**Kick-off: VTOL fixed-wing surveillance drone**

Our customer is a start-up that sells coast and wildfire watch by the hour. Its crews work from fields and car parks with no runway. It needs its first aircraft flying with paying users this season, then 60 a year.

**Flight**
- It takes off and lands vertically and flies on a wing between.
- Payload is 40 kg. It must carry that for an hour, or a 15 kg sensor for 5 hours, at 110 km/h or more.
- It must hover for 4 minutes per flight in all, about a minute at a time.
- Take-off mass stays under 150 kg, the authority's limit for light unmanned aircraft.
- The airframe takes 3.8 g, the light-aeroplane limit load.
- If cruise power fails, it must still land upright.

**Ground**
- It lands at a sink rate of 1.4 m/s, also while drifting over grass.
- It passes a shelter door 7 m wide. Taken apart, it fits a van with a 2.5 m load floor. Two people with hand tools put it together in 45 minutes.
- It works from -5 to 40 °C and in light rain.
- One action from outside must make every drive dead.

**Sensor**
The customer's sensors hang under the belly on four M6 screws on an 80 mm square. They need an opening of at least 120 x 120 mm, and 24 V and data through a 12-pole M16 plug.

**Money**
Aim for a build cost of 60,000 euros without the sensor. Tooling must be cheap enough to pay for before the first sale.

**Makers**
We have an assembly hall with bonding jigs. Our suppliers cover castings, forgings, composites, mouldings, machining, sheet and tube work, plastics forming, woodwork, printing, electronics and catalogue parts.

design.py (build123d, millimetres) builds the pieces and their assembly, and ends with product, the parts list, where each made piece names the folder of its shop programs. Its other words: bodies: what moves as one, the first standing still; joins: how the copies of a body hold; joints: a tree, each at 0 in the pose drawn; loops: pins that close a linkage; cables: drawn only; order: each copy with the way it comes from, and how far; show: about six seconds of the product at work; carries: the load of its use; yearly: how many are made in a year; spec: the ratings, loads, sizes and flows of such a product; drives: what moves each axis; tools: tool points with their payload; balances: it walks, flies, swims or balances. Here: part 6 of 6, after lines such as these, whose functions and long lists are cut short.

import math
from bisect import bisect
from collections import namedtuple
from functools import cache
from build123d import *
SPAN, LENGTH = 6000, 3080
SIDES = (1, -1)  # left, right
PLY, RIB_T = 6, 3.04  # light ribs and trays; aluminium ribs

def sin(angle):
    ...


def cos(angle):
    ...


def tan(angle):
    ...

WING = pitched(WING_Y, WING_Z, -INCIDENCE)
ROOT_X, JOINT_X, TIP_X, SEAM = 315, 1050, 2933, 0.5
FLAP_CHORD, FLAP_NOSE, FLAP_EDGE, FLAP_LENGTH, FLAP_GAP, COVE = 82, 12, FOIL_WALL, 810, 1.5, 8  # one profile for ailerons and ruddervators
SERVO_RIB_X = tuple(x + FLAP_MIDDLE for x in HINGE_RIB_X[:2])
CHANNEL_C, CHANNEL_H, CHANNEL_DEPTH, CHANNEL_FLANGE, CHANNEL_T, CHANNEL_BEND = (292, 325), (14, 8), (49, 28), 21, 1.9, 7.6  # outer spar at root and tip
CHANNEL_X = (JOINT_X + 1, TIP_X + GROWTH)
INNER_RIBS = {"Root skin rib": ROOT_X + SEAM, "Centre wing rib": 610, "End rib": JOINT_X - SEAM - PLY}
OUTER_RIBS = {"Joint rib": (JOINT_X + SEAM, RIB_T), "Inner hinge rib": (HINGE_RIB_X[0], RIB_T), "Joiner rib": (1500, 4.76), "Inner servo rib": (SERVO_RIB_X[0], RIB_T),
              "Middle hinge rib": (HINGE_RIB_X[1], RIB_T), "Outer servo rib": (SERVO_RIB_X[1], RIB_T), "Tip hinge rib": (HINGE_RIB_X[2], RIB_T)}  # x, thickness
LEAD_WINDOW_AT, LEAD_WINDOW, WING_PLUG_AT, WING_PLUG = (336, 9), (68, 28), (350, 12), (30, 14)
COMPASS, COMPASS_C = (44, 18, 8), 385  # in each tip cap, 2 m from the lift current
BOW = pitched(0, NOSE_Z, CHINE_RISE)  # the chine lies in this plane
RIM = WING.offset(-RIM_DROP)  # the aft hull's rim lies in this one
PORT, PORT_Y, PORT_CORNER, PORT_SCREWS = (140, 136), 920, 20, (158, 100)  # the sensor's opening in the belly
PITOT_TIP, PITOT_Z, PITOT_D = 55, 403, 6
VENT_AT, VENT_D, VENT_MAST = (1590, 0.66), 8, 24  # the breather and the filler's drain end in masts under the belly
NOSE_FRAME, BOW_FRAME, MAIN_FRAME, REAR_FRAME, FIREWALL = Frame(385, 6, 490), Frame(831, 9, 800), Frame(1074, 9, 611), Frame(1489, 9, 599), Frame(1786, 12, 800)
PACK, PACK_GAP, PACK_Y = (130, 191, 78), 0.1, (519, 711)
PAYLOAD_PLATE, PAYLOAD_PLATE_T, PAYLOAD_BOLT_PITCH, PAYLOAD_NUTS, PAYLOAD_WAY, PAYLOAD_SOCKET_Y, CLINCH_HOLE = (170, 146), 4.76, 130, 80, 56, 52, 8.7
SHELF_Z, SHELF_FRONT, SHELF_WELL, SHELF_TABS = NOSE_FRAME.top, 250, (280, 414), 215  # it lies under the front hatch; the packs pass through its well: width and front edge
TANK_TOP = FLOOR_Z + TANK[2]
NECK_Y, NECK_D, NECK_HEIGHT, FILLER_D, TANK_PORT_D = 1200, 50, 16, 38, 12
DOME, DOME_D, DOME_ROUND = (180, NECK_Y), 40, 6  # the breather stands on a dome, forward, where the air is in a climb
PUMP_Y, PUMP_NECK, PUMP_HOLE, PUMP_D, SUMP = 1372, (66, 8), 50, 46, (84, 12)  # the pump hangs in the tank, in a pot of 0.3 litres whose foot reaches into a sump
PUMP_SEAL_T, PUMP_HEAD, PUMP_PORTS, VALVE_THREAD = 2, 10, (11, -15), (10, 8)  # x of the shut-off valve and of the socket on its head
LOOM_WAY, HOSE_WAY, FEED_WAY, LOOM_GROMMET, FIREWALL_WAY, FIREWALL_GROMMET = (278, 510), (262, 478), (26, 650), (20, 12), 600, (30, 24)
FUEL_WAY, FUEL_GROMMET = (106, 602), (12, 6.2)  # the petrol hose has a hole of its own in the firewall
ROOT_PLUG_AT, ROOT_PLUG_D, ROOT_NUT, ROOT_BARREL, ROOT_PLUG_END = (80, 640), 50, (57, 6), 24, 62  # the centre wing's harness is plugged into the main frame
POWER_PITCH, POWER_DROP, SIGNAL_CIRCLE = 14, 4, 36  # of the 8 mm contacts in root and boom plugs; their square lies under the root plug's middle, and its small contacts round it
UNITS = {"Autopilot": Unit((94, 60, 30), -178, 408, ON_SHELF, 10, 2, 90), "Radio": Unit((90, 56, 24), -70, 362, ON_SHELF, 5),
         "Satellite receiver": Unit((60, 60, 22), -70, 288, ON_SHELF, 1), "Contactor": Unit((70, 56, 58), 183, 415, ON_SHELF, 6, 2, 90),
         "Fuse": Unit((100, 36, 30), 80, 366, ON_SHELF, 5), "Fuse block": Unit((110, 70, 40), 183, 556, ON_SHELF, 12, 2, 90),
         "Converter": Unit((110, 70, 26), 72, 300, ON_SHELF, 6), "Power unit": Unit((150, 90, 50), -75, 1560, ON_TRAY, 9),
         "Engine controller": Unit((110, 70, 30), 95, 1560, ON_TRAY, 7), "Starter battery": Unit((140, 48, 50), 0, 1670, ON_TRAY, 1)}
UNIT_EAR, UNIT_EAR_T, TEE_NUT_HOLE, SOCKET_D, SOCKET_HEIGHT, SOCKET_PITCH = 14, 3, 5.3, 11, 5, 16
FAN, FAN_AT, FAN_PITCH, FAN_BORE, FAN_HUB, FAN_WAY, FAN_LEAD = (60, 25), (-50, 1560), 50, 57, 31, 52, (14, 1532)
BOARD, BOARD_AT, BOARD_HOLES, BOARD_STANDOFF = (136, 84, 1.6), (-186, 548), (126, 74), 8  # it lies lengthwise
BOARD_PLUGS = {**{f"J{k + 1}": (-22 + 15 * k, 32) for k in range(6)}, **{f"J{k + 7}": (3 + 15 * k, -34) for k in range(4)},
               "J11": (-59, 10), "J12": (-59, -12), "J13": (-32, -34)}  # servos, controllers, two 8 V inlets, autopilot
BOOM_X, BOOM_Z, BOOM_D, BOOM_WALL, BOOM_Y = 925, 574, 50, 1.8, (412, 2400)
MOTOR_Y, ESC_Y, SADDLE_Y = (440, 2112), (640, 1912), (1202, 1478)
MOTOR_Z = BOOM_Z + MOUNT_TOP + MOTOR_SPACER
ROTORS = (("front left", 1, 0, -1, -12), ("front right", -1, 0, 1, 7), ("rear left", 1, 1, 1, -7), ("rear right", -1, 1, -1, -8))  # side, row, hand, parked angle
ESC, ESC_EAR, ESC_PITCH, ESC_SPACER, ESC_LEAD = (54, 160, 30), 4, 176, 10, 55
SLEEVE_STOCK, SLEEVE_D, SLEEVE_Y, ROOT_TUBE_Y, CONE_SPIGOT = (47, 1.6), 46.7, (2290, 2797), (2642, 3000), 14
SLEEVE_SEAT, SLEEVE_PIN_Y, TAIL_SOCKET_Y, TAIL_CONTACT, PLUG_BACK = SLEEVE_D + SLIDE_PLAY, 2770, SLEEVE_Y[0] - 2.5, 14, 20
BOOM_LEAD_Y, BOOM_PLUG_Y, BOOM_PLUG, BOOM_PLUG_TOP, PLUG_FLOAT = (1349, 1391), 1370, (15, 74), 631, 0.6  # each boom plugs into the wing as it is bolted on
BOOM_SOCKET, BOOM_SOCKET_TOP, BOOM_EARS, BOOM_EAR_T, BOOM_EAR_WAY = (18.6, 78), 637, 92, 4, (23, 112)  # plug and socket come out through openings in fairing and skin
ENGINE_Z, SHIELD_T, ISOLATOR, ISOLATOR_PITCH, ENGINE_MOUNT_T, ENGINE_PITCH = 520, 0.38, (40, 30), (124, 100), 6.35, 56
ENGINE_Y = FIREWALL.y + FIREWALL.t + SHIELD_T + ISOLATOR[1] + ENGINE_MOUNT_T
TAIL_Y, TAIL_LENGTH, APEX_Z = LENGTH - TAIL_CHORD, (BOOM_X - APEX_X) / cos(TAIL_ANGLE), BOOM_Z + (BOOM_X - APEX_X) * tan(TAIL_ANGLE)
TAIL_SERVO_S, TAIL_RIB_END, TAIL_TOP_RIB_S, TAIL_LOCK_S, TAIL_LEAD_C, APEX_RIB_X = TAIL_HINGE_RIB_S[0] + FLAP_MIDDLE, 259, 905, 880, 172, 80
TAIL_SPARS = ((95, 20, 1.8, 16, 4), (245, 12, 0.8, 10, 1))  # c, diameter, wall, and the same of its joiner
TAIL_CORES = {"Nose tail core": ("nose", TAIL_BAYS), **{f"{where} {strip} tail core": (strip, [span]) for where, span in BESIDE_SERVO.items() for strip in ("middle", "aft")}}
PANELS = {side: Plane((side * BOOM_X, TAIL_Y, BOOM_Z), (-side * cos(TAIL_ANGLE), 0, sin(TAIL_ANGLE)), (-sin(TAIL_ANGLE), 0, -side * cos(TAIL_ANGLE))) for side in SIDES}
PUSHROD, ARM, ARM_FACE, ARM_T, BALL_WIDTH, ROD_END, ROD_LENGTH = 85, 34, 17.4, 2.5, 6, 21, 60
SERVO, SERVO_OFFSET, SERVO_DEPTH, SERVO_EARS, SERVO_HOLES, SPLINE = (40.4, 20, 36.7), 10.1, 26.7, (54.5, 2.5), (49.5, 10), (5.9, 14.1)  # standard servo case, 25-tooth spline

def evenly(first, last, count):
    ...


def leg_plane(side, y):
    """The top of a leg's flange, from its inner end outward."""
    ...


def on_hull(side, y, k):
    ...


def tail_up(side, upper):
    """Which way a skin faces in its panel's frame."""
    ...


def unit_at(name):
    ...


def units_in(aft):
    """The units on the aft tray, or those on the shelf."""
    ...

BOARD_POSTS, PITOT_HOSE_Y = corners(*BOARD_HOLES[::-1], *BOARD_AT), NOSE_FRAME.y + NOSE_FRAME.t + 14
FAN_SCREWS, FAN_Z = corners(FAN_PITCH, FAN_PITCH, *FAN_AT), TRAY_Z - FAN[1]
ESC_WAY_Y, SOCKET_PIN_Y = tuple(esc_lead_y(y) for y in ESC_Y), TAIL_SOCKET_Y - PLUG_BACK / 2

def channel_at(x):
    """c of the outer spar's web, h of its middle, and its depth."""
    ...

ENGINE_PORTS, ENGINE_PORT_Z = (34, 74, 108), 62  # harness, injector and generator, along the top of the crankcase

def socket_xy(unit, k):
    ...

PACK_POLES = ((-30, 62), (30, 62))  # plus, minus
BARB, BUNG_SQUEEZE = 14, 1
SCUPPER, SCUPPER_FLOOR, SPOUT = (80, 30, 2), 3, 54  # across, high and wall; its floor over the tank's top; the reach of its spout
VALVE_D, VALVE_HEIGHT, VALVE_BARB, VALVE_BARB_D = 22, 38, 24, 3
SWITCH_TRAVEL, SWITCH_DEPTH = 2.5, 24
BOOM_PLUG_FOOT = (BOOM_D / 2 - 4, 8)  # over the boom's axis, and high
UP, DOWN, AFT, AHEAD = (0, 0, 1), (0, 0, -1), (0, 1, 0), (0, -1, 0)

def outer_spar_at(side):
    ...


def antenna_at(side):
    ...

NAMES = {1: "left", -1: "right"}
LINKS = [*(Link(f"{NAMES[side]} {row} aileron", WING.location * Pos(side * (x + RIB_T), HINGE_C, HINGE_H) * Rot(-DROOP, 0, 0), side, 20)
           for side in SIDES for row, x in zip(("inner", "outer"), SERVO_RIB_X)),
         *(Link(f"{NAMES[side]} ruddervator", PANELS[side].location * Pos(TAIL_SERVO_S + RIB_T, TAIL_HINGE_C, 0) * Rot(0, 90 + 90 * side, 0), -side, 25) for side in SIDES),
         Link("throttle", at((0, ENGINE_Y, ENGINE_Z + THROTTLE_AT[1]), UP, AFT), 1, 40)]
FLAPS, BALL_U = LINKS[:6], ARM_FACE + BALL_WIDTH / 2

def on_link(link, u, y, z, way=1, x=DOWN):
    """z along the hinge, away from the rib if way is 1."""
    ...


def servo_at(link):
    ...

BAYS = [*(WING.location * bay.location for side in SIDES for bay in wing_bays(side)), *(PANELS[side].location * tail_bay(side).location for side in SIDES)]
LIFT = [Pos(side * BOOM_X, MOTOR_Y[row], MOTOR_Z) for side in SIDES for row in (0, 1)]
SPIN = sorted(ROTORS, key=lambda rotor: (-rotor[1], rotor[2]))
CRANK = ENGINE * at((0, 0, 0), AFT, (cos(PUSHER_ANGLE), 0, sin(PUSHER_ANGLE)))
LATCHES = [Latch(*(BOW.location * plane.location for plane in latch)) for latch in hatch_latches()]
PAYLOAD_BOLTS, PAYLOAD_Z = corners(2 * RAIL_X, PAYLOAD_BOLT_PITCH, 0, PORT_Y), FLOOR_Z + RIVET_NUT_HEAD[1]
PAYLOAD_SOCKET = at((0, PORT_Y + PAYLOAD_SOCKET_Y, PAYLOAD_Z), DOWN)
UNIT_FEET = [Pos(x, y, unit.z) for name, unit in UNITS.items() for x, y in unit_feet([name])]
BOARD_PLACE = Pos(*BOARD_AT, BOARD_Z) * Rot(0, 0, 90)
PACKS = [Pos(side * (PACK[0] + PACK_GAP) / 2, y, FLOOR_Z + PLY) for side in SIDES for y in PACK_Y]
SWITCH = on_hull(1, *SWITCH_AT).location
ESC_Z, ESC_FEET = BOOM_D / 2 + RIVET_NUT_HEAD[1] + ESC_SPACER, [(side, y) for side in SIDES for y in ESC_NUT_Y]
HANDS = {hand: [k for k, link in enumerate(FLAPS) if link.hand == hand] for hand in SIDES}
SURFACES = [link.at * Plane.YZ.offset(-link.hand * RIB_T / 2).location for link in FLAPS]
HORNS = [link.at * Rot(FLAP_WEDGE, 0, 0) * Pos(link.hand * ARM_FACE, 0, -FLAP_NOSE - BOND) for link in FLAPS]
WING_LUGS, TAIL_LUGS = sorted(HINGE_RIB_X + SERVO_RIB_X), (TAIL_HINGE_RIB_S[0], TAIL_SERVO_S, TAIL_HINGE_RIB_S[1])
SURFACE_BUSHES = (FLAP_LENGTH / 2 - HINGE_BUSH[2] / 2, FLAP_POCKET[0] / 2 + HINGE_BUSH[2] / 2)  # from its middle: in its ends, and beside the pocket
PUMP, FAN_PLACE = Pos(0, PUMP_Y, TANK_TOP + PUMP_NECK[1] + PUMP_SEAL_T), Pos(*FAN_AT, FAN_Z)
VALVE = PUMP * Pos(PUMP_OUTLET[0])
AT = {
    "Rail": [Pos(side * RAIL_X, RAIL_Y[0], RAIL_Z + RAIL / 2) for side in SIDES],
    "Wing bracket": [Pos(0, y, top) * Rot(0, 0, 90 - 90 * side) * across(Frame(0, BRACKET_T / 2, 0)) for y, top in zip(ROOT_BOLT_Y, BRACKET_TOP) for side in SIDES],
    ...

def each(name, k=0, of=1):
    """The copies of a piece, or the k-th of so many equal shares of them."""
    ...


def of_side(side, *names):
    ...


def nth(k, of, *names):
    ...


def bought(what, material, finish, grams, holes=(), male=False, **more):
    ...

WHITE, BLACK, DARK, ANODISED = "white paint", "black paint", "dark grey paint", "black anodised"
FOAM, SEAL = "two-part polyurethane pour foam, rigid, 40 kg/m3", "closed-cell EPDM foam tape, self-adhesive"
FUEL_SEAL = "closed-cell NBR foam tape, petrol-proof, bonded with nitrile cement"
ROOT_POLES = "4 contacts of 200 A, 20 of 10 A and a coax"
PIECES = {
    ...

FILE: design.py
    "Root plug": bought(f"keyed cable plug with coupling ring M50, {ROOT_POLES}, IP67", "aluminium", ANODISED, 190, [((0, 0, ROOT_BARREL), DOWN, ROOT_PLUG_D, 8)]),
    **{f"{place} {half}": bought(f"{shape}blind-mate {half}, floating contacts, {poles}", "PA6", "black plastic", grams) for half in ("socket", "plug")
       for place, shape, poles, grams in (("Wing", "", "10 poles, 10 A", 14), ("Tail", "round ", "3 poles, 10 A", 20), ("Boom", "", "4 of 200 A and 7 of 10 A", 70))},
    **{f"{NAMES[side].title()} {part} core": bought(FOAM, "polyurethane foam", "#d8cfa8 plastic", grams) for side in SIDES for part, grams in (("inner", 500), ("outer", 630))},
    **{name: bought(f"{SEAL}, {size}", "EPDM foam", "black rubber", grams) for name, size, grams in (("Hatch seal", "36 x 3", 30), ("Belly seal", "18 x 1.5", 2))},
    **{name: bought(f"{FUEL_SEAL}, {size}", "NBR foam", "black rubber", grams) for name, size, grams in
       (("Land seal", "18 x 4.5", 14), ("Cover seal", "soft, 5 x 4.5", 5), ("Main frame seal", "9 x 15", 10), ("Rear frame seal", "9 x 15", 10))},
    **{f"{NAMES[side].title()} rim seal": bought(f"{FUEL_SEAL}, 10 x 25", "NBR foam", "white rubber", 8) for side in SIDES},
    "Deck seal": bought("T-section seal 17 x 3.5, from the roll", "rubber EPDM", "white rubber", 27),
    **{name: bought("epoxy resin with light filler, for fillets, 0.6 g/cm3", "epoxy resin", "white plastic", grams) for name, grams in (("Chine fillet", 140), ("Firewall fillet", 11))},
    "Seam strip": bought("polycarbonate strip 10 x 0.75, from the roll", "PC", "clear", 18, flexible=True),
    **{f"{name} nose strip": bought("polycarbonate strip 24 x 0.4, from the roll", "PC", "clear", grams, flexible=True)
       for name, grams in (("Left inner", 8), ("Right inner", 8), ("Left outer", 22), ("Right outer", 22), ("Tail", 10), ("Apex", 2.5))},
    **{f"{name} shim": bought("liquid shim, aluminium-filled epoxy resin", "epoxy resin", "grey plastic", 0.3) for name in OUTER_RIBS},
}


# ---------------------------------------------------------------- Joins

def joined(how, firsts, seconds):
    return [[a, b, how] for a in firsts for b in seconds]


def horn(k):
    hand = LINKS[k].hand
    return f"{NAMES[hand].title()} horn-{HANDS[hand].index(k) + 1}"


def skins(side, part):
    return [f"{NAMES[side].title()} {part} {face} skin-1" for face in ("bottom", "top")]


def nose_strip(side, part):
    return of_side(side, "Tail nose strip")[0] if part == "tail" else f"{NAMES[side].title()} {part} nose strip-1"


def cores(side, part):
    return of_side(side, *TAIL_CORES) if part == "tail" else [f"{NAMES[side].title()} {part} core-1"]


def side_joins(side):
    k, here = SIDES.index(side), lambda *names: of_side(side, *names)
    inner, outer, tail = here(*INNER_RIBS, "Boom rib"), here(*OUTER_RIBS), here("Tail hinge rib", "Tail servo rib", "Tail top rib")
    (webs, frames), shims = (each(name) for name in ("Cove web", "Servo frame")), here(*(f"{name} shim" for name in OUTER_RIBS))
    lugs = [*here(*(name for name, (x, _) in OUTER_RIBS.items() if x in WING_LUGS)), tail[0], tail[2], tail[1]]
    fairings, pinned = [f"Boom {face} fairing-{k + 1}" for face in ("bottom", "top")], here("Motor mount", "Saddle", "Tail socket")
    pairs = [(inner + here("Root rib"), ["Centre spar-1", "Rear spar-1"]), (inner, skins(side, "inner")), (here("Root rib"), ["Centre deck-1"]),
             (here("End rib"), here("Wing socket")), (skins(side, "inner")[:1], here("Antenna")), (here("Joint rib"), here("Wing plug")),
             (here("Root rib"), here("Rib pin")[:2]), (here("Boom rib"), here("Rib pin")[2:]), (here("Tip hinge rib"), here("Compass")),
             *(([*cores(side, part), nose_strip(side, part)], skins(side, part)) for part in ("inner", "outer", "tail")), *(([rib], [shim]) for rib, shim in zip(outer, shims)),
             (outer, skins(side, "outer")), (outer[:3], here("Outer spar", "Wing joiner", "Drag spar")), (shims[:3], here("Outer spar")), (here("Trailing edge"), skins(side, "outer")), (here("Aileron hinge rod"), here("Rod head")),
             (webs[2 * k:2 * k + 2], skins(side, "outer")), (frames[2 * k:2 * k + 2], skins(side, "outer")[:1]), (here("Wing joiner"), here("Lock disc", "Disc pin", "Joiner key")), (here("Tip hinge rib"), [f"{NAMES[side].title()} tip cap-1"]),
             (here("Boom tube"), pinned + here("Collar")), (here("Saddle", "Seam strip"), fairings), (fairings[:1], fairings[1:]),
             (here("Tail sleeve"), here("Tail plug", "Tail root tube")), (here("Tail root tube"), here("Tail cone", "Sleeve pin", "Front tail bush", "Rear tail bush", "Front tail spar", "Rear tail spar")),
             *((here(f"{end} tail bush"), here(f"{end} tail spar")) for end in ("Front", "Rear")),
             (tail, here("Front tail spar", "Rear tail spar") + skins(side, "tail")), ([webs[4 + k]], skins(side, "tail")), ([frames[4 + k]], skins(side, "tail")[:1]),
             *((skins(side, part)[:1], skins(side, part)[1:]) for part in ("inner", "outer", "tail")), *(([ring], [pin]) for ring, pin in zip(pinned, here("Clocking pin")))]
    # The hinge rods have no join to the airframe: each is shut in, and comes out once its wing or tail panel is taken off
    return [*(join for a, b in pairs for join in joined("glue", a, b)), *joined("weld", here("Exhaust stack"), here("Stack flange")),
            *joined("press", here("Boom tube"), here("Boom grommet")), *joined("press", here("Tail root tube"), here("Tail grommet")),
            *([rib, bush, "press"] for rib, bush in zip(lugs, here("Wing bush", "Tail hinge bush"))),
            *joined("crimp", here("Boom tube"), here("Controller nut", "Boom plug nut")), *joined("crimp", here("Rail"), here("Payload nut", "Battery stop nut"))]


JOINS = [
    # Round the tank the glue is a petrol-proof epoxy, and the plywood is sealed with it.
    # Grommets and bungs are squeezed in their holes and catch behind a bead; tee nuts hold by their prongs
    *joined("glue", each("Rail"), ["Nose frame-1", "Bow frame-1", "Main frame-1", "Rear frame-1", "Battery tray-1"]),
    *joined("glue", ["Shelf-1"], ["Nose frame-1", "Bow frame-1", "Bow-1"]), *joined("glue", ["Aft tray-1"], ["Rear frame-1", "Firewall-1"]),
    *joined("glue", nth(0, 2, "Leg beam", "Block sleeve"), ["Bow frame-1"]), *joined("glue", nth(1, 2, "Leg beam", "Block sleeve"), ["Rear frame-1"]),
    *joined("press", ["Firewall-1"], ["Firewall grommet-1", "Hose grommet-1"]),
    *joined("glue", ["Main frame-1"], ["Fire screen-1", "Main frame seal-1", *each("Front drag link")]), *joined("glue", ["Rear frame-1"], ["Fire screen-2", "Rear frame seal-1"]),
    *joined("glue", ["Firewall-1"], ["Firewall fillet-1", *each("Rear drag link")]), *joined("press", ["Main frame-1"], each("Loom grommet")[:2]), *joined("press", ["Rear frame-1"], each("Loom grommet")[2:]),
    *(["Shelf-1" if place.position.Y < BOW_FRAME.y else "Aft tray-1", nut, "press"] for nut, place in zip(each("Tee nut"), UNIT_FEET)),
    *joined("press", ["Deck rib-1"], each("Deck nut")), *joined("crimp", ["Payload plate-1"], each("Sensor nut")), *joined("crimp", ["Bow-1"], each("Belly nut")),
    *joined("glue", ["Bow-1"], ["Nose frame-1", "Bow frame-1", "Aft hull-1", "Fore deck-1", "Chine fillet-1", "Belly seal-1"]),
    *joined("glue", ["Fore deck-1"], ["Bow frame-1", "Chine fillet-1", "Hatch seal-1", "Deck seal-1"]), *joined("glue", ["Hatch land-1"], ["Hatch seal-1", *each("Nut plate")]),
    *joined("glue", ["Aft hull-1"], ["Main frame-1", "Rear frame-1", "Firewall fillet-1", "Left rim seal-1", "Right rim seal-1", *each("Louvre")]),
    *joined("glue", ["Centre deck-1"], ["Land seal-1", "Deck rib-1"]), *joined("glue", ["Cover land-1"], ["Land seal-1", "Cover seal-1"]), *joined("crimp", ["Cover land-1"], each("Land nut")),
    ["Top cover-1", "Cover frame-1", "glue"], ["Pump seal-1", "Fuel pump-1", "press"],
    ["Pitot probe-1", "Nose frame-1", "glue"], *joined("press", ["Fuel tank-1"], ["Fuel cap-1", "Scupper-1", "Pump seal-1", "Tank breather-1"]),
    # The straps close by hook and loop
    *joined("tie", each("Tank strap"), ["Fuel tank-1", *each("Rail")]),
    *(join for k in (0, 1) for join in joined("tie", each("Battery strap", k, 2), [*each("Lift battery")[k::2], *each("Rail")])),
    *(join for side in SIDES for join in side_joins(side)),
    *joined("glue", each("Apex rib"), ["Front tail joiner-1", "Rear tail joiner-1", "Apex top skin-1", "Apex bottom skin-1"]), ["Apex top skin-1", "Apex bottom skin-1", "glue"],
    *joined("glue", ["Apex nose strip-1"], ["Apex top skin-1", "Apex bottom skin-1"]),
    *(join for k, flap in enumerate(each("Control surface")) for join in joined("glue", [flap], nth(k, 6, "Horn block", "Surface bush"))),
]


# ---------------------------------------------------------------- What moves

def way_of(place, way=UP):
    return [round(v, 5) for v in (place * Pos(way)).position - place.position]


def hinge(name, on, moves, place, reach=None):
    return {"name": name, "type": "hinge", "on": on, "moves": moves, "at": [*place.position], "axis": way_of(place), **({"range": [-reach, reach]} if reach else {})}


def rotor_copy(k):
    hand = SPIN[k][3]
    return f"{'Anticlockwise' if hand > 0 else 'Clockwise'} rotor-{sum(rotor[3] == hand for rotor in SPIN[:k + 1])}"


BODIES = {"airframe": [], "stop button": ["Stop button-1"], "fan": ["Fan rotor-1"], "pusher": ["Crank-1", "Pusher-1", "Pusher plate-1", *each("Pusher bolt"), "Spinner-1", "Spinner screw-1"]}
JOINTS = [hinge("pusher", "airframe", "pusher", CRANK), hinge("fan", "airframe", "fan", FAN_PLACE),
          {"name": "stop button", "type": "slide", "on": "airframe", "moves": "stop button", "at": [*SWITCH.position], "axis": way_of(SWITCH, DOWN), "range": [0, SWITCH_TRAVEL],
           "holds_by": ["Stop switch-1", "Stop button-1"]}]
DRIVES, LOOPS = [{"joint": "pusher", "by": ["Engine-1", "Crank-1"], "rated": 23, "peak": 26, "speed": 7500 * 6}], []
for k, (row, *_) in enumerate(SPIN):
    BODIES[f"{row} rotor"] = [*nth(k, 4, "Motor bell", "Rotor plate", "Rotor screw"), rotor_copy(k)]
    JOINTS.append(hinge(f"{row} rotor", "airframe", f"{row} rotor", LIFT[k]))
    DRIVES.append({"joint": f"{row} rotor", "by": nth(k, 4, "Motor stator", "Motor bell"), "rated": 18, "peak": 30, "speed": 4200 * 6})
for k, link in enumerate(LINKS):
    arm, pushrod, pivots = f"{link.name} servo", f"{link.name} pushrod", [nth(2 * k + end, 14, "Rod end ball", "Pivot screw", "Pivot nut") for end in (0, 1)]
    BODIES[link.name] = ([*nth(k, 6, "Control surface", "Surface bush", "Horn block", "Horn screw"), horn(k)] if link in FLAPS else ["Throttle shaft-1"]) + pivots[1]
    BODIES[arm] = nth(k, 7, "Servo output", "Servo arm", "Arm screw") + pivots[0]
    BODIES[pushrod] = nth(k, 7, "Rod end", "Pushrod", "Jam nut")
    # The pushrod's ends are ball joints, which work as hinges in its plane
    JOINTS += [hinge(link.name, "airframe", link.name, on_link(link, BALL_U, 0, 0, link.hand), link.reach),
               hinge(arm, "airframe", arm, on_link(link, BALL_U, -PUSHROD, 0, link.hand), link.reach),
               hinge(pushrod, arm, pushrod, on_link(link, BALL_U, -PUSHROD, -ARM, link.hand), link.reach)]
    LOOPS.append({"between": [pushrod, link.name], "at": [*on_link(link, BALL_U, 0, -ARM).position], "axis": way_of(link.at, (1, 0, 0))})
    DRIVES.append({"joint": link.name, "by": nth(k, 7, "Servo", "Servo output"), "rated": 3, "peak": 5, "speed": 400})  # the servo drives through its arm and pushrod, one to one
    JOINS.append([*nth(k, 7, "Servo output", "Servo arm"), "press"])  # the arm sits on a spline, and its screw holds it


# ---------------------------------------------------------------- Cables

def lead(d, finish, *points):
    """A cable along straight runs, with bends of a little over three diameters' radius."""
    points = [Vector(p) for p in points]
    ways = [(b - a).normalized() for a, b in zip(points, points[1:])]
    marks = [(points[0], ways[0])]
    for corner, before, after in zip(points[1:], ways, ways[1:]):
        back = 3.3 * d * tan(before.get_angle(after) / 2)
        marks += [(corner - before * back, before), (corner + after * back, after)] if back > 1 else [(corner, (before + after).normalized())]
    return {"d": d, "finish": finish, "through": [["airframe", [round(v, 2) for v in point], [round(v, 4) for v in way]] for point, way in marks + [(points[-1], ways[-1])]]}


def socket(name, k):
    unit = UNITS[name]
    return tuple((unit_at(name) * Pos(*socket_xy(unit, k), unit.size[2] + SOCKET_HEIGHT)).position)


def plug(ref):
    return tuple((BOARD_PLACE * Pos(*BOARD_PLUGS[ref], BOARD[2])).position)


def pole(k, minus):
    return tuple((PACKS[k] * Pos(*PACK_POLES[minus], PACK[2] + 10)).position)


def over(point, z):
    return (*point[:2], z)


def jumper(d, finish, start, end, z, *between):
    """Up from one terminal to the height z, and down into another."""
    return lead(d, finish, start, over(start, z), *between, over(end, z if not between else between[-1][2]), end)


def in_wing(side, x, c, h):
    return WING.from_local_coords((side * x, c, h))


RED, PLAIN, HOSE = "red rubber", "black rubber", "yellow rubber"
OVER_SPAR, IN_WING, OVER_SOCKET, IN_BOOM, PAIR = 676.5, 629, 641, BOOM_Z - 3, 3.1

# A lane of the centre wing's harness: its place in the bundle, across and up, its y along the wing, and its contact in the root plug
Lane = namedtuple("Lane", "across up y contact")
POWER_LANES = [Lane(PAIR * (3 - 4 * row - 2 * minus), -3, BOOM_LEAD_Y[row] + POWER_PITCH * (minus - 0.5), (POWER_PITCH * (0.5 - row), POWER_PITCH * ((row == minus) - 0.5) - POWER_DROP))
               for row in (0, 1) for minus in (0, 1)]
LANES = {name: Lane(across, 2.6, y, (SIGNAL_CIRCLE / 2 * cos(angle), SIGNAL_CIRCLE / 2 * sin(angle)))
         for name, across, y, angle in zip(("front", "compass", "inner", "outer", "antenna", "tail", "rear"), evenly(10.5, -10.5, 6), evenly(*BOOM_LEAD_Y, 6), evenly(30, 150, 6))}


def root_contact(side, lane, y):
    return side * (ROOT_PLUG_AT[0] + lane.contact[0]), y, ROOT_PLUG_AT[1] + lane.contact[1]


def to_root(d, finish, side, lane, start, z, *between):
    """From the shelf aft through the bow frame, and then across to a root socket."""
    run = [over(start, z), *((*point, z) for point in between)]
    return lead(d, finish, start, *run, (run[-1][0], BOW_FRAME.y + 30, z), *(root_contact(side, lane, MAIN_FRAME.y - back) for back in (60, PLUG_BACK)))


def from_root(side, lane, z):
    """From a root plug aft over the main spar, then outboard and down to the windows in the ribs."""
    x, high = side * (ROOT_PLUG_AT[0] + lane.across), OVER_SPAR + lane.up
    return [*(root_contact(side, lane, MAIN_FRAME.y + ROOT_PLUG_END + run) for run in (0, 20)), (x, 1240, high), (x, lane.y, high), (side * 115, lane.y, high), (side * 240, lane.y, z)]


def to_boom(d, finish, side, lane):
    z = IN_WING + lane.up
    return lead(d, finish, *from_root(side, lane, z), (side * (BOOM_X - BOOM_SOCKET[0] / 2), lane.y, z))


def past_boom(side, lane, *end):
    return lead(3, PLAIN, *from_root(side, lane, OVER_SOCKET), (side * (BOOM_X + 20), lane.y, OVER_SOCKET), *end)


def to_controller(d, finish, side, row, shift, out):
    """From the boom's plug along inside the boom, and up into a controller."""
    x, y, z, end = side * (BOOM_X + out), BOOM_LEAD_Y[row] + shift, IN_BOOM + (2 * row - 1) * shift, ESC_WAY_Y[row] - shift
    return lead(d, finish, (x, y, BOOM_Z + BOOM_PLUG_FOOT[0]), (x, y, z), (x, end, z), (x, end, BOOM_Z + ESC_Z))


def along_outer_wing(side, n, last, *end):
    """The n-th lead from the wing's plug, along the outer spar to x = last."""
    c, h = WING_PLUG_AT[0] + 8 * (n - 1), WING_PLUG_AT[1] - 4 * (n - 1)
    channel = [in_wing(side, x, channel_at(x)[0] + 7 + 5 * n, channel_at(x)[1]) for x in (1200, last)]
    return lead(3, PLAIN, *(in_wing(side, JOINT_X + SEAM + PLUG_BACK + run, c, h) for run in (0, 20)), *channel, *end)


def side_cables(side):
    k, cables = SIDES.index(side), []
    for row, end in enumerate(("front", "rear")):
        outlet = 2 + 2 * k + row
        for minus, finish in enumerate((RED, PLAIN)):
            lane = POWER_LANES[2 * row + minus]
            cables += [to_root(6, finish, side, lane, socket("Fuse block", outlet + 6 * minus), 638 - 7 * outlet), to_boom(6, finish, side, lane),
                       to_controller(6, finish, side, row, PAIR * (2 * minus - 1), 0)]
        cables += [to_root(3, PLAIN, side, LANES[end], plug(f"J{12 - outlet}"), 548 + 4 * outlet), to_boom(3, PLAIN, side, LANES[end]), to_controller(3, PLAIN, side, row, -1.6, 5.4)]
        way = 2 * row - 1
        for d, x in ((6, -7), (6, 0), (6, 7), (3, 12)):  # three phases, and the Hall sensor
            run = ((ESC_Y[row] + way * ESC[1] / 2, 15), (ESC_Y[row] + way * (ESC[1] / 2 + 20), 15), (MOTOR_Y[row] - way * 72, 5), (MOTOR_Y[row] - way * math.sqrt(56.8 ** 2 - x * x), 5))
            cables.append(lead(d, PLAIN, *((side * BOOM_X + x, y, MOTOR_Z + z) for y, z in run)))
    for n, name in enumerate(("inner", "outer", "tail")):
        cables.append(to_root(3, PLAIN, side, LANES[name], plug(f"J{6 - 3 * k - n}"), 556 + 12 * k + 4 * n))
    for n, name in enumerate(("compass", "inner", "outer")):
        cables.append(past_boom(side, LANES[name], *(in_wing(side, x, WING_PLUG_AT[0] + 8 * (n - 1), WING_PLUG_AT[1]) for x in (1005, JOINT_X - SEAM - PLUG_BACK))))
    for row, x in enumerate(SERVO_RIB_X):
        cables.append(along_outer_wing(side, 2 - row, x - 130, *((servo_at(LINKS[2 * k + row]) * Pos(-21, 0, -SERVO_DEPTH - run)).position for run in (22, 0))))
    x, y = side * (BOOM_X - 5.4), BOOM_LEAD_Y[1]
    tail = [(0, SLEEVE_Y[0] + PLUG_BACK - TAIL_Y, 12.5), (0, TAIL_SPARS[0][0] + 22, 12.5), (0, TAIL_LEAD_C - 20, 0), (0, TAIL_LEAD_C, 0), (TAIL_SERVO_S + RIB_T - SERVO_DEPTH, TAIL_LEAD_C, 0)]
    front, rear = 2 * k, 2 * k + 1
    back, tip = socket("Fuse block", 7 - k), TIP_X + COMPASS[1] / 2
    return cables + [to_root(3, PLAIN, side, LANES["compass"], socket("Autopilot", 6 + k), 590 - 4 * k), along_outer_wing(side, 0, tip, in_wing(side, tip, COMPASS_C - COMPASS[0] / 2, CHANNEL_H[1])),
                     to_root(3, PLAIN, side, LANES["antenna"], socket("Radio", 1 + k), 594 + 4 * k, (-170, 470)),
                     past_boom(side, LANES["antenna"], *((antenna_at(side) * Pos(0, 0, -run)).position for run in (22, 8))),
                     to_boom(3, PLAIN, side, LANES["tail"]), lead(3, PLAIN, (x, y, BOOM_Z + BOOM_PLUG_FOOT[0]), (x, y, BOOM_Z - 12), (x, TAIL_SOCKET_Y - PLUG_BACK, BOOM_Z - 12)),
                     lead(3, PLAIN, *(PANELS[side].from_local_coords(point) for point in tail)),
                     jumper(8, PLAIN, pole(front, 1), pole(rear, 0), 500), jumper(8, RED, pole(front, 0), socket("Fuse", 3 - k), 560),
                     jumper(8, PLAIN, pole(rear, 1), back, 572 + 10 * k, (125 - 20 * k, back[1] + 20, 572 + 10 * k))]


def loom(side, place):
    """x and z of a place in a loom grommet."""
    return side * (LOOM_WAY[0] + place[0]), LOOM_WAY[1] + place[1]


def to_tray(side, place, end, high):
    """From the rear frame under the engine tie, and over the aft tray to a socket."""
    x, z = loom(side, place)
    inner, y = x - side * 92, 1545 + 2 * place[1]
    return [(x, y - 15, z), (inner, y, z), (inner, y, high), over(end, high), end]


def to_shelf(side, place, end, high):
    """From the main frame forward along the hull, and over the shelf to a socket."""
    x, z = loom(side, place)
    return [(x, MAIN_FRAME.y - 24, z), (x - side * 46, BOW_FRAME.y + 60, high), (x - side * 46, max(end[1] + 50, 470), high), over(end, high), end]


def past_tank(d, finish, side, place, start, aft, end, fore):
    return lead(d, finish, *to_tray(side, place, start, aft)[::-1], *to_shelf(side, place, end, fore))


def stop_lead(depth, way, *end):
    """Up from a tag on the switch's body, and forward or aft into the loom."""
    start = (SWITCH * Pos(7, -2 if way is to_tray else 2, -depth)).position
    place = (start.X - LOOM_WAY[0], 2.5)
    return lead(3, RED, start, (start.X, start.Y, loom(1, place)[1]), *way(1, place, *end))


def to_engine(d, finish, start, port, shift):
    x, z = shift[0], FIREWALL_WAY + shift[1]
    end = (0, ENGINE_Y + ENGINE_PORTS[port], ENGINE_Z + ENGINE_PORT_Z)
    return jumper(d, finish, start, end, z, (x, FIREWALL.y - 30, z), (x, ENGINE_Y - 20, z), (x, ENGINE_Y + 8, 606 + 7 * port))


def overboard(side, *start):
    """A hose down the side of the tank, and through the rear frame to a mast."""
    x, z = side * HOSE_WAY[0], HOSE_WAY[1]
    mast = [(on_hull(side, *VENT_AT).location * Pos(0, 0, -16 - run)).position for run in (30, 0)]
    return lead(6, HOSE, *start, (x + side * 5, 1290, z + 50), (x + side * 5, 1400, z), (x + side * 5, 1445, z), (x, REAR_FRAME.y - 10, z), (x, REAR_FRAME.y + 30, z), *mast)


def from_tank(x, *start):
    """From the pump's head aft over the rear spar, and through a grommet in the rear frame."""
    return [*start, *((x, REAR_FRAME.y + run, FEED_WAY[1]) for run in (-24, 36))]


def feed_cables():
    """The petrol hose, 3 inside, is braided, has a fire sleeve behind the firewall, and has no joint between valve and injector; the wires of pump, level sensor and valve keep to the other grommet."""
    (x, z), (side, high), behind = FUEL_WAY, FEED_WAY, ENGINE_Y - 9
    barb, injector = (VALVE.position.X, PUMP_Y + VALVE_BARB, high), (0, ENGINE_Y + ENGINE_PORTS[1], ENGINE_Z + ENGINE_PORT_Z)
    pump, coil = tuple((PUMP * Pos(PUMP_PORTS[1], 0, PUMP_HEAD + SOCKET_HEIGHT)).position), (VALVE.position.X - VALVE_D / 2, PUMP_Y, high + 4)
    ends = [socket("Engine controller", k) for k in (2, 5)]
    return [lead(6, PLAIN, *from_tank(side, barb, (barb[0], barb[1] + 20, high)), (x, FIREWALL.y - 46, z), (x, behind, z), (16, behind, 613), over(injector, 613), injector),
            lead(3, PLAIN, *from_tank(-side - 2, pump, over(pump, high)), over(ends[0], 616), ends[0]),
            lead(3, PLAIN, *from_tank(-side + 2, coil, (coil[0] - 11, *coil[1:])), over(ends[1], 610), ends[1])]

def pod_cables():
    fan = (FAN_AT[0] + FAN[0] / 2, FAN_LEAD[1] + 10, FAN_Z + 3)
    breather, spout = (*DOME, TANK_TOP + NECK_HEIGHT + BARB), (-SPOUT, NECK_Y, TANK_TOP + 2 * SCUPPER_FLOOR)
    throttle, payload = (servo_at(LINKS[-1]) * Pos(-SERVO[0] + SERVO_OFFSET, 0, -20)).position, (PAYLOAD_SOCKET * Pos(0, 0, -PLUG_BACK)).position
    air, video, (x, z), ahead = socket("Autopilot", 2), socket("Radio", 4), loom(-1, (2.2, -3.2)), SHELF_WELL[1] - 16
    return [jumper(11, RED, socket("Fuse", 4), socket("Contactor", 0), 600), jumper(11, RED, socket("Contactor", 2), socket("Fuse block", 0), 600),
            jumper(3, RED, socket("Fuse", 1), socket("Converter", 2), 545), jumper(3, PLAIN, socket("Converter", 3), socket("Fuse block", 1), 552, (150, 345, 552), (222, 370, 552), (222, 500, 552)),
            jumper(3, PLAIN, socket("Converter", 4), socket("Contactor", 3), 574), jumper(3, PLAIN, socket("Converter", 0), socket("Autopilot", 5), 548, (-150, 330, 548)),
            jumper(5, PLAIN, socket("Converter", 1), plug("J12"), 576, (-128, ahead, 576)), jumper(3, PLAIN, socket("Autopilot", 4), socket("Contactor", 4), 584, (-128, ahead + 8, 584)),
            jumper(3, PLAIN, socket("Fuse", 0), socket("Autopilot", 3), 566, (-128, ahead + 8, 566)), jumper(5, PLAIN, plug("J13"), socket("Autopilot", 9), 552),
            jumper(3, PLAIN, socket("Radio", 0), socket("Autopilot", 1), 544), jumper(3, PLAIN, socket("Satellite receiver", 0), socket("Autopilot", 0), 543),
            lead(4, "clear", (0, NOSE_FRAME.y + NOSE_FRAME.t, PITOT_Z), (0, PITOT_HOSE_Y, PITOT_Z), (0, PITOT_HOSE_Y, 552), over(air, 552), air),
            lead(4, PLAIN, payload + Vector(-3, 0, 0), (-3, payload.Y, 530), (-125, BOW_FRAME.y + 30, 530), (-134, SHELF_WELL[1] + 20, 530), (video[0], ahead, 542), over(video, 542), video),
            lead(3, RED, *to_tray(-1, (2.2, -3.2), socket("Power unit", 2), 573)[::-1], (x, MAIN_FRAME.y - 30, z), (3, payload.Y + 40, 440), (3, payload.Y, 440), payload + Vector(3, 0, 0)),
            past_tank(5, PLAIN, -1, (-2.8, 0), socket("Power unit", 0), 569, plug("J11"), 540), past_tank(3, PLAIN, -1, (2.2, 3.2), socket("Power unit", 1), 577, socket("Radio", 3), 558),
            past_tank(3, PLAIN, -1, (3.9, 0), socket("Engine controller", 1), 583, socket("Autopilot", 8), 548), past_tank(3, RED, 1, (0, -3), socket("Power unit", 6), 577, socket("Contactor", 5), 580),
            stop_lead(21, to_shelf, socket("Contactor", 1), 572), stop_lead(15, to_shelf, socket("Converter", 5), 566),
            stop_lead(21, to_tray, socket("Power unit", 7), 571), stop_lead(15, to_tray, socket("Engine controller", 6), 556),
            jumper(9, RED, socket("Starter battery", 0), socket("Power unit", 3), 588), jumper(4, PLAIN, socket("Power unit", 5), socket("Engine controller", 0), 566, (0, 1575, 566)),
            lead(3, PLAIN, socket("Power unit", 8), over(socket("Power unit", 8), 563), (*FAN_LEAD, 563), (*FAN_LEAD, fan[2]), fan),
            to_engine(6, PLAIN, socket("Engine controller", 3), 0, (6, -4)), to_engine(9, PLAIN, socket("Power unit", 4), 2, (-4, 5)),
            lead(3, PLAIN, throttle, throttle + Vector(14, 0, 0), (throttle.X + 14, throttle.Y, FIREWALL_WAY - 5), (-4, throttle.Y, FIREWALL_WAY - 5), (-4, FIREWALL.y - 30, FIREWALL_WAY - 5),
                 over(socket("Engine controller", 4), 580), socket("Engine controller", 4)),
            overboard(1, breather, over(breather, 652), (HOSE_WAY[0] + 5, NECK_Y, 652), (HOSE_WAY[0] + 5, NECK_Y + 30, 580)),
            overboard(-1, spout, (-235, NECK_Y, TANK_TOP + 4), (-HOSE_WAY[0] - 5, NECK_Y + 20, 570))]


# ---------------------------------------------------------------- Order of assembly

def put(copies, way=None, travel=80, **more):
    return {"put": [copies] if isinstance(copies, str) else copies, **({"from": [*way], "travel": travel} if way else {}), **more}


def fit(copies, travel=30, way=UP):
    """Steps in which each copy comes along an axis of its own."""
    steps = {}
    for copy in copies:
        name, number = copy.rsplit("-", 1)
        steps.setdefault((name, *way_of(AT[name][int(number) - 1], way)), []).append(copy)
    return [put(together, key[1:], travel) for key, together in steps.items()]


def group(name, *steps):
    return {"group": name, "steps": list(steps)}


def units_on(aft):
    names = units_in(aft)
    nuts, screws = ([copy for name in names for copy in each(piece, list(UNITS).index(name), len(UNITS))] for piece in ("Tee nut", "Unit screw"))
    return [*fit(nuts), put([f"{name}-1" for name in names], UP), *fit(screws)]


def servo_steps(k):
    way = way_of(servo_at(LINKS[k]))
    return [put(nth(k, 7, "Servo", "Servo output"), way, 45), *fit(nth(k, 7, "Servo screw", "Servo arm", "Arm screw"), 15)]


def pushrod_group(k):
    ends = [put(nth(2 * k + end, 14, "Rod end", "Rod end ball"), way_of(AT["Rod end"][2 * k + end]), 15) for end in (0, 1)]
    return group(f"pushrod {k + 1}", put(nth(k, 7, "Pushrod")), *fit(nth(k, 7, "Jam nut"), 15, DOWN), *ends)


def pushrod_steps(k):
    return [put(f"@pushrod {k + 1}", way_of(servo_at(LINKS[k])), 10), *fit(nth(k, 7, "Pivot screw"), 18), *fit(nth(k, 7, "Pivot nut"), 7)]


def flap_group(k):
    """The inner bushes go in by the pocket of the middle hinge."""
    bushes, span, ahead = nth(k, 6, "Surface bush"), Vector(way_of(SURFACES[k])), Vector(way_of(SURFACES[k], (-1, 0, 0)))
    inner = [put(bush, path=[[*(span * -end * SURFACE_BUSHES[1])], [*(ahead * 25)]]) for bush, end in zip(bushes[2:], SIDES)]
    return group(f"surface {k + 1}", put(nth(k, 6, "Control surface")), *fit(bushes[:2], 10), *inner, put(nth(k, 6, "Horn block"), span * FLAPS[k].hand, FLAP_LENGTH / 2 + 10),
                 put(horn(k), way_of(HORNS[k], DOWN), 30), *fit(nth(k, 6, "Horn screw"), 15))


def flap_steps(k):
    return [put(f"@surface {k + 1}", way_of(LINKS[k].at, AFT), 120)]


def cover_steps(k):
    return [put(f"Servo cover-{k + 1}", way_of(BAYS[k], DOWN), 25), *fit(nth(k, 6, "Cover screw"), 12), *pushrod_steps(k)]


def skin_group(side, part):
    """An under skin with the frames of its servo covers."""
    k = SIDES.index(side)
    return group(f"{NAMES[side]} {part} under skin", put(skins(side, part)[0]), *fit(nth(4 + k, 6, "Servo frame") if part == "tail" else nth(k, 3, "Servo frame"), 20))


def close(side, part, frame):
    up, (under, top) = tail_up(side, True) if part == "tail" else 1, skins(side, part)
    steps = [put(nose_strip(side, part), -frame.y_dir, 30), put(under if part == "inner" else f"@{NAMES[side]} {part} under skin", frame.z_dir * -up, 90), put(top, frame.z_dir * up, 90)]
    return steps + [put(cores(side, part), in_place="poured")] * (part != "tail")


def boom_group(side):
    k, here = SIDES.index(side), lambda *names: of_side(side, *names)
    (front, rear), saddles = here("Motor mount"), here("Saddle")
    return group(f"{NAMES[side]} boom", put(here("Boom tube")), put(saddles[0], AHEAD, 820), put(saddles[1], AFT, 950), put(front, AHEAD), put(rear, AFT, 330),
                 put(here("Tail socket"), AFT, 140), *fit(here("Clocking pin", "Boom grommet", "Controller nut", "Boom plug nut"), 12), put(here("Collar"), AFT),
                 put(f"Boom bottom fairing-{k + 1}", DOWN), put(here("Seam strip"), UP, 60), put(f"Boom top fairing-{k + 1}", UP), *fit(here("Boom plug", "Boom plug screw")),
                 *fit(here("Motor spacer", "Controller spacer")), *(put(nth(2 * k + row, 4, "Motor stator", "Motor bell"), UP) for row in (0, 1)), *fit(here("Motor screw"), 80),
                 *fit(here("Motor controller", "Controller screw")))


def joiner_group(side):
    return group(f"{NAMES[side]} joiner", put(of_side(side, "Wing joiner")), put(of_side(side, "Lock disc"), (-side, 0, 0), 240), *fit(of_side(side, "Disc pin", "Joiner key"), 15))


def wing_group(side):
    k, here, out = SIDES.index(side), lambda *names: of_side(side, *names), (side, 0, 0)
    ribs = [put(here(name), way_of(outer_spar_at(side), (1, 0, 0)), CHANNEL_X[1] - x + 10) for name, (x, _) in OUTER_RIBS.items()]
    shims = put(here(*(f"{name} shim" for name in OUTER_RIBS)), in_place="poured")
    return group(f"{NAMES[side]} wing", put(here("Outer spar")), *ribs, put(f"@{NAMES[side]} joiner", (-side, 0, 0), 470),
                 put(here("Drag spar"), (-side, 0, 0), 480), shims, put(here("Wing plug"), out, 30), put(here("Compass"), out, 20), *servo_steps(2 * k), *servo_steps(2 * k + 1), put(nth(k, 3, "Cove web"), WING.y_dir, 110),
                 put(here("Trailing edge"), WING.y_dir, 110), *fit(here("Wing bush"), 10), *close(side, "outer", WING), put(f"{NAMES[side].title()} tip cap-1", out), *flap_steps(2 * k), *flap_steps(2 * k + 1),
                 put(here("Aileron hinge rod"), (-side, 0, 0), 1900), *fit(here("Rod head"), 20, DOWN), *cover_steps(2 * k), *cover_steps(2 * k + 1))


def panel_group(side):
    k, here, out = 4 + SIDES.index(side), lambda *names: of_side(side, *names), PANELS[side].x_dir
    (low, high), foam = here("Tail hinge rib"), [put(core, out, 900) for core in cores(side, "tail")]
    below, above_servo = [foam[0], *foam[2:4]], [foam[1], *foam[4:]]
    return group(f"{NAMES[side]} tail panel", put(here("Tail root tube")), put(here("Tail sleeve"), AHEAD, 170), put(here("Tail plug"), AHEAD, 30),
                 put(here("Front tail bush"), AFT, 220), put(here("Rear tail bush"), AFT, 60), put(here("Tail cone"), AFT, 30), *fit(here("Sleeve pin", "Tail grommet")),
                 put(here("Front tail spar", "Rear tail spar"), out, 60), put(low, out, 900), *below, put(here("Tail servo rib"), out, 490), *servo_steps(k), *above_servo,
                 put(high, out), put(here("Tail top rib"), out), put(nth(k, 6, "Cove web"), AFT, 110), *fit(here("Tail hinge bush"), 10), *close(side, "tail", PANELS[side]), *flap_steps(k), put(here("Tail hinge rod"), out, 930), *cover_steps(k))


def centre_wing_steps(side):
    here, out = lambda *names: of_side(side, *names), (side, 0, 0)
    ribs = [put(here(name), out, JOINT_X - ROOT_X) for name in ("Root skin rib", "Centre wing rib", "Boom rib", "End rib")]
    return [*ribs, *fit(here("Rib pin"), 45), put(here("Wing socket"), (-side, 0, 0), 20), *close(side, "inner", WING), *fit(here("Antenna")),
            put(here("Boom socket"), DOWN, 40), *fit(here("Boom socket screw"))]


def bracket_steps(row):
    return [put(each("Wing bracket", row, 2), (0, 1 - 2 * row, 0), 30), *fit(nth(row, 2, "Bracket washer", "Bracket bolt", "Bracket nut"), 50)]


def leg_block_steps(row):
    links = [put(copy, -leg_plane(side, 0).x_dir, 20) for copy, side in zip(each(("Front drag link", "Rear drag link")[row]), SIDES)]
    return [put(each("Leg beam", row, 2), AFT, 20), put(each("Leg block", row, 2), AFT, 20), *fit(nth(row, 2, "Block sleeve", "Block washer", "Block screw")), *links, *fit(nth(row, 2, "Link screw"))]


ORDER = [
    *(pushrod_group(k) for k in range(len(LINKS))), *(flap_group(k) for k in range(len(FLAPS))),
    group("shelf", put("Shelf-1"), *fit(nth(0, 1, "Board standoff", "Standoff screw")), put("Distribution board-1", UP), *fit(each("Board screw")), *units_on(False)),
    group("aft tray", put("Aft tray-1"), *units_on(True), put(["Fan frame-1", "Fan rotor-1"], DOWN), put("Air duct-1", DOWN), *fit(each("Fan screw"), 50)),
    group("main frame", put("Main frame-1"), put("Fire screen-1", AFT, 20), *fit(each("Loom grommet")[:2]), *bracket_steps(0)),
    group("rear frame", put("Rear frame-1"), put("Fire screen-2", AHEAD, 20), *fit(each("Loom grommet")[2:]), *leg_block_steps(1), put("@aft tray", AFT), put("Engine tie-1", UP, 200), *bracket_steps(1)),
    group("bow frame", put("Bow frame-1"), *leg_block_steps(0)),
    group("payload plate", put("Payload plate-1"), *fit(each("Sensor nut")), put("Payload socket-1", DOWN, 30), *fit(each("Socket nut"))),
    group("tank", put("Fuel tank-1"), put(["Pump seal-1", "Tank breather-1"], UP), put("Fuel pump-1", UP, 260), put("Fuel valve-1", UP), put("Scupper-1", UP), put("Fuel cap-1", UP)),
    group("aft hull", put("Aft hull-1"), *fit(nth(0, 1, "Fuel vent", "Vent nut", "Louvre"))),
    group("bow", put("Bow-1"), *fit(each("Belly nut")), put("Belly seal-1", -BOW.z_dir, 20)),
    group("fore deck", put("Fore deck-1"), put("Hatch seal-1", -BOW.z_dir, 220), put("Hatch land-1", -BOW.z_dir, 220), *fit(each("Nut plate"), 20, DOWN),
          *fit(each("Deck screw")[:len(LATCHES)]), put("Deck seal-1", -BOW.z_dir, 100)),
    group("deck rib", put("Deck rib-1"), *fit(each("Deck nut"))),
    group("cover land", put("Cover land-1"), *fit(each("Land nut")), put("Cover seal-1", RIM.z_dir)),
    group("centre deck", put("Centre deck-1"), put("Land seal-1", -RIM.z_dir, 120), *fit(each("Land spacer"), 120, DOWN), put("@cover land", -RIM.z_dir, 120), *fit(each("Deck screw")[len(LATCHES):]), put("@deck rib", DOWN, 60)),
    group("top cover", put("Top cover-1"), put("Cover frame-1", -RIM.z_dir)),
    *(group(f"{NAMES[side]} stack", put(of_side(side, "Stack flange")), *fit(of_side(side, "Exhaust stack"))) for side in SIDES),
    group("engine", put("Engine mount-1"), put(each("Isolator"), AHEAD), *fit(nth(0, 1, "Isolator washer", "Isolator screw, thread lock")), *servo_steps(6), put(["Engine-1", "Crank-1", "Throttle shaft-1"], AFT),
          *fit(each("Engine screw")), *pushrod_steps(6), put(each("Shroud"), AFT, 130), *fit(each("Shroud screw, thread lock")), put(["@left stack"], UP), put(["@right stack"], UP), *fit(nth(0, 1, "Stack washer", "Stack screw"))),
    group("centre wing", put("Root rib-1"), put(["Centre spar-1", "Rear spar-1"], (-1, 0, 0), 800), put("Root rib-2", (-1, 0, 0), 800), *centre_wing_steps(1), *centre_wing_steps(-1),
          put("@centre deck", UP, 120)),
    *(skin_group(side, part) for side in SIDES for part in ("outer", "tail")),
    *(make(side) for make in (boom_group, joiner_group, wing_group, panel_group) for side in SIDES),
    group("tail", put("Front tail joiner-1"), put(each("Apex rib"), UP), put("Rear tail joiner-1", DOWN), put("Apex nose strip-1", AHEAD, 30), put("Apex bottom skin-1", DOWN), put("Apex top skin-1", UP),
          *(put(f"@{NAMES[side]} tail panel", -PANELS[side].x_dir, 110) for side in SIDES), *fit(each("Tail lock screw"))),

    put("@main frame"), put(each("Rail"), AHEAD, 440), put("@rear frame", AFT), put("@bow frame", AHEAD, 500), *fit(nth(0, 1, "Payload nut", "Battery stop nut")), put("@payload plate", UP, 300), *fit(each("Payload bolt")),
    put("Battery tray-1", UP, 400), put(each("Battery stop"), UP, 400), *fit(each("Battery stop screw")), put("Nose frame-1", AHEAD), put("@shelf", path=[[0, -12, 0], [0, 0, 250]]), put("Firewall-1", AFT),
    put("Heat shield-1", AFT), *fit(nth(0, 1, "Firewall grommet", "Hose grommet")), put("@engine", AFT), *fit(each("Firewall washer")),
    *(put(each("Firewall screw")[low::2], path=[[0, -35, 0], [0, 0, 120 - 240 * low]]) for low in (0, 1)),
    put("@aft hull", DOWN, 320), put("Firewall fillet-1", in_place="poured"), put("@bow", DOWN, 360), put("Pitot probe-1", AHEAD, 420),
    put(["Stop switch-1", "Stop button-1"], way_of(SWITCH), 40), *fit(each("Switch nut")), *fit(each("Leg spacer") + each("Outer leg spacer"), 40, DOWN), *fit(each("Leg"), 30, DOWN), *fit(each("Leg bolt"), 50),
    put("@tank", UP, 300), put(each("Tank strap"), in_place="tied"), *fit(each("Root socket"), 50, DOWN), *fit(each("Root nut")),
    *(put(pack, UP, 380) for pack in each("Lift battery")), put(each("Battery strap"), in_place="tied"),
    put(["Left rim seal-1", "Right rim seal-1"], UP, 100), put("@fore deck", BOW.z_dir, 200), put("Chine fillet-1", in_place="poured"), put(["Main frame seal-1", "Rear frame seal-1"], UP, 40),
    put("@centre wing", UP, 150), *fit(nth(0, 1, "Root sleeve", "Front wing bolt", "Rear wing bolt"), 100), *fit(each("Deck rib screw")), put(each("Root plug"), path=[[0, 90, 0], [0, 0, 120]]),
    *(put(f"@{NAMES[side]} boom", DOWN, 120) for side in SIDES), *fit(nth(0, 1, "Front boom bolt", "Rear boom bolt"), 80),
    put("@tail", AFT, 200), *fit(each("Collar bolt"), 80), *fit(each("Collar nut")),
    *(put(f"@{NAMES[side]} wing", (side, 0, 0), 300) for side in SIDES), *fit(nth(0, 1, "Wing lock washer", "Wing lock screw")),
    *fit(nth(0, 1, "Clockwise rotor", "Anticlockwise rotor", "Rotor plate", "Rotor screw"), 50),
    put("Pusher-1", AFT), put("Pusher plate-1", AFT), *fit(each("Pusher bolt"), 50), put("Spinner-1", AFT), *fit(each("Spinner screw"), 60),
    put("Front hatch-1", BOW.z_dir, 220), put("@top cover", RIM.z_dir), *fit(nth(0, 1, "Lid screw", "Rim screw")), put("Belly cover-1", -BOW.z_dir, 40), *fit(each("Belly screw")),
]


def rotors(turns):
    return {f"{row} rotor": 360 * hand * turns for row, _, _, hand, _ in ROTORS}


def surfaces(roll, pitch):
    return {link.name: roll * link.hand * link.reach if "aileron" in link.name else pitch * link.reach for link in FLAPS}


product = {
    "name": "VTOL fixed-wing surveillance drone",
    "yearly": 60,
    "pieces": PIECES,
    "bodies": BODIES,
    "joins": JOINS,
    "joints": JOINTS,
    "loops": LOOPS,
    "drives": DRIVES,
    "tools": [{"on": "Payload plate-1", "at": [0, PORT_Y, PAYLOAD_Z + PAYLOAD_PLATE_T], "payload_kg": 40}],
    "balances": True,
    "carries": [{"on": ["Payload plate-1"], "newtons": 400}],
    # Lift rail, 88.8 V, 315 A in hover, 680 A for 10 s: four 12S packs, two in series each side (16 mm2) > 400 A fuse > contactor (35 mm2) > fuse block, 125 A an outlet >
    #   a pair of 10 mm2 silicone leads to each motor controller, by the root and boom plugs > three phase leads and a Hall lead to its motor. Each controller has its signal
    #   lead from J7 to J10 of the distribution board; the fuse's current sensor reports to the autopilot. The packs are charged outside the aircraft.
    # The contactor's coil has two 24 V feeds, the converter (from the lift packs) and the power unit; the autopilot arms it. The engine controller has no part in this.
    # Engine rail, 24 V, 40 A: starter-generator and starter battery > power unit, which charges that battery > fused outlets for the radio with its two antennas,
    #   the payload socket, the fan, and the engine controller > ignition, injector and crank pickup (engine harness), fuel pump and level sensor in the tank,
    #   the shut-off valve, which opens only while the pump runs, and throttle servo (8 V). The fan runs whenever the power unit is on: it draws air
    #   in by both louvres, past battery and engine controller, through the unit's heat sink (87 W at 1 kW), and out by the duct.
    # Servo rail, 8 V, 25 A from either source, 36 A peak: power unit > J11, and converter > J12 > diodes > outlets J1 to J6, fused at 7.5 A > aileron and
    #   ruddervator servos (6 A at stall), by the root, wing, boom and tail plugs.
    # Avionics rail, 5 V, 2 A: the board's regulator > J13, and the converter > autopilot > satellite receiver, and a compass in each wing tip. The radio and the
    #   engine controller each have a data lead to the autopilot, and the payload socket a video and data lead to the radio.
    # Stop: the switch's four break contacts lie in the contactor's coil, the ignition, and the enable inputs of power unit and converter, and so cut every drive.
    # Pod, centre wing, booms, outer wings and tail panels each have their own harness, which is laid before their skins close, tied to ribs and frames,
    #   sleeved where it passes metal, and sealed in the grommets; ties, sleeves and sealant aren't drawn
    "cables": [*side_cables(1), *side_cables(-1), *pod_cables(), *feed_cables()],
    "order": ORDER,
    "show": [{"move": surfaces(1, 1), "seconds": 0.5}, {"move": surfaces(-1, -1), "seconds": 0.8},  # check of the controls
             {"move": {**surfaces(0, 0), **rotors(1), "throttle": -40}, "seconds": 0.8},
             {"move": {**rotors(5), "pusher": 360}, "seconds": 1.5, "steady": True},  # climb on the rotors
             {"move": {**rotors(7), "pusher": 1800, "throttle": 40}, "seconds": 1.2, "steady": True},  # transition
             {"move": {**surfaces(0.6, -0.5), "pusher": 3600}, "seconds": 1.2, "steady": True}],  # cruise, rotors parked
    # At 146 kg: 315 A in hover; 390 N and 20 N m on each front rotor for that minute, of 30 at the peak; 318 MPa in the centre spar at 3.8 g; 360 MPa in the legs
    #   at 1.6 m/s, and 490 on two of them, where 7075-T6 yields at 503.
    "spec": {"size": [SPAN, LENGTH, 1050], "grams": 83000, "volts": 88.8, "watts": 28000},
}
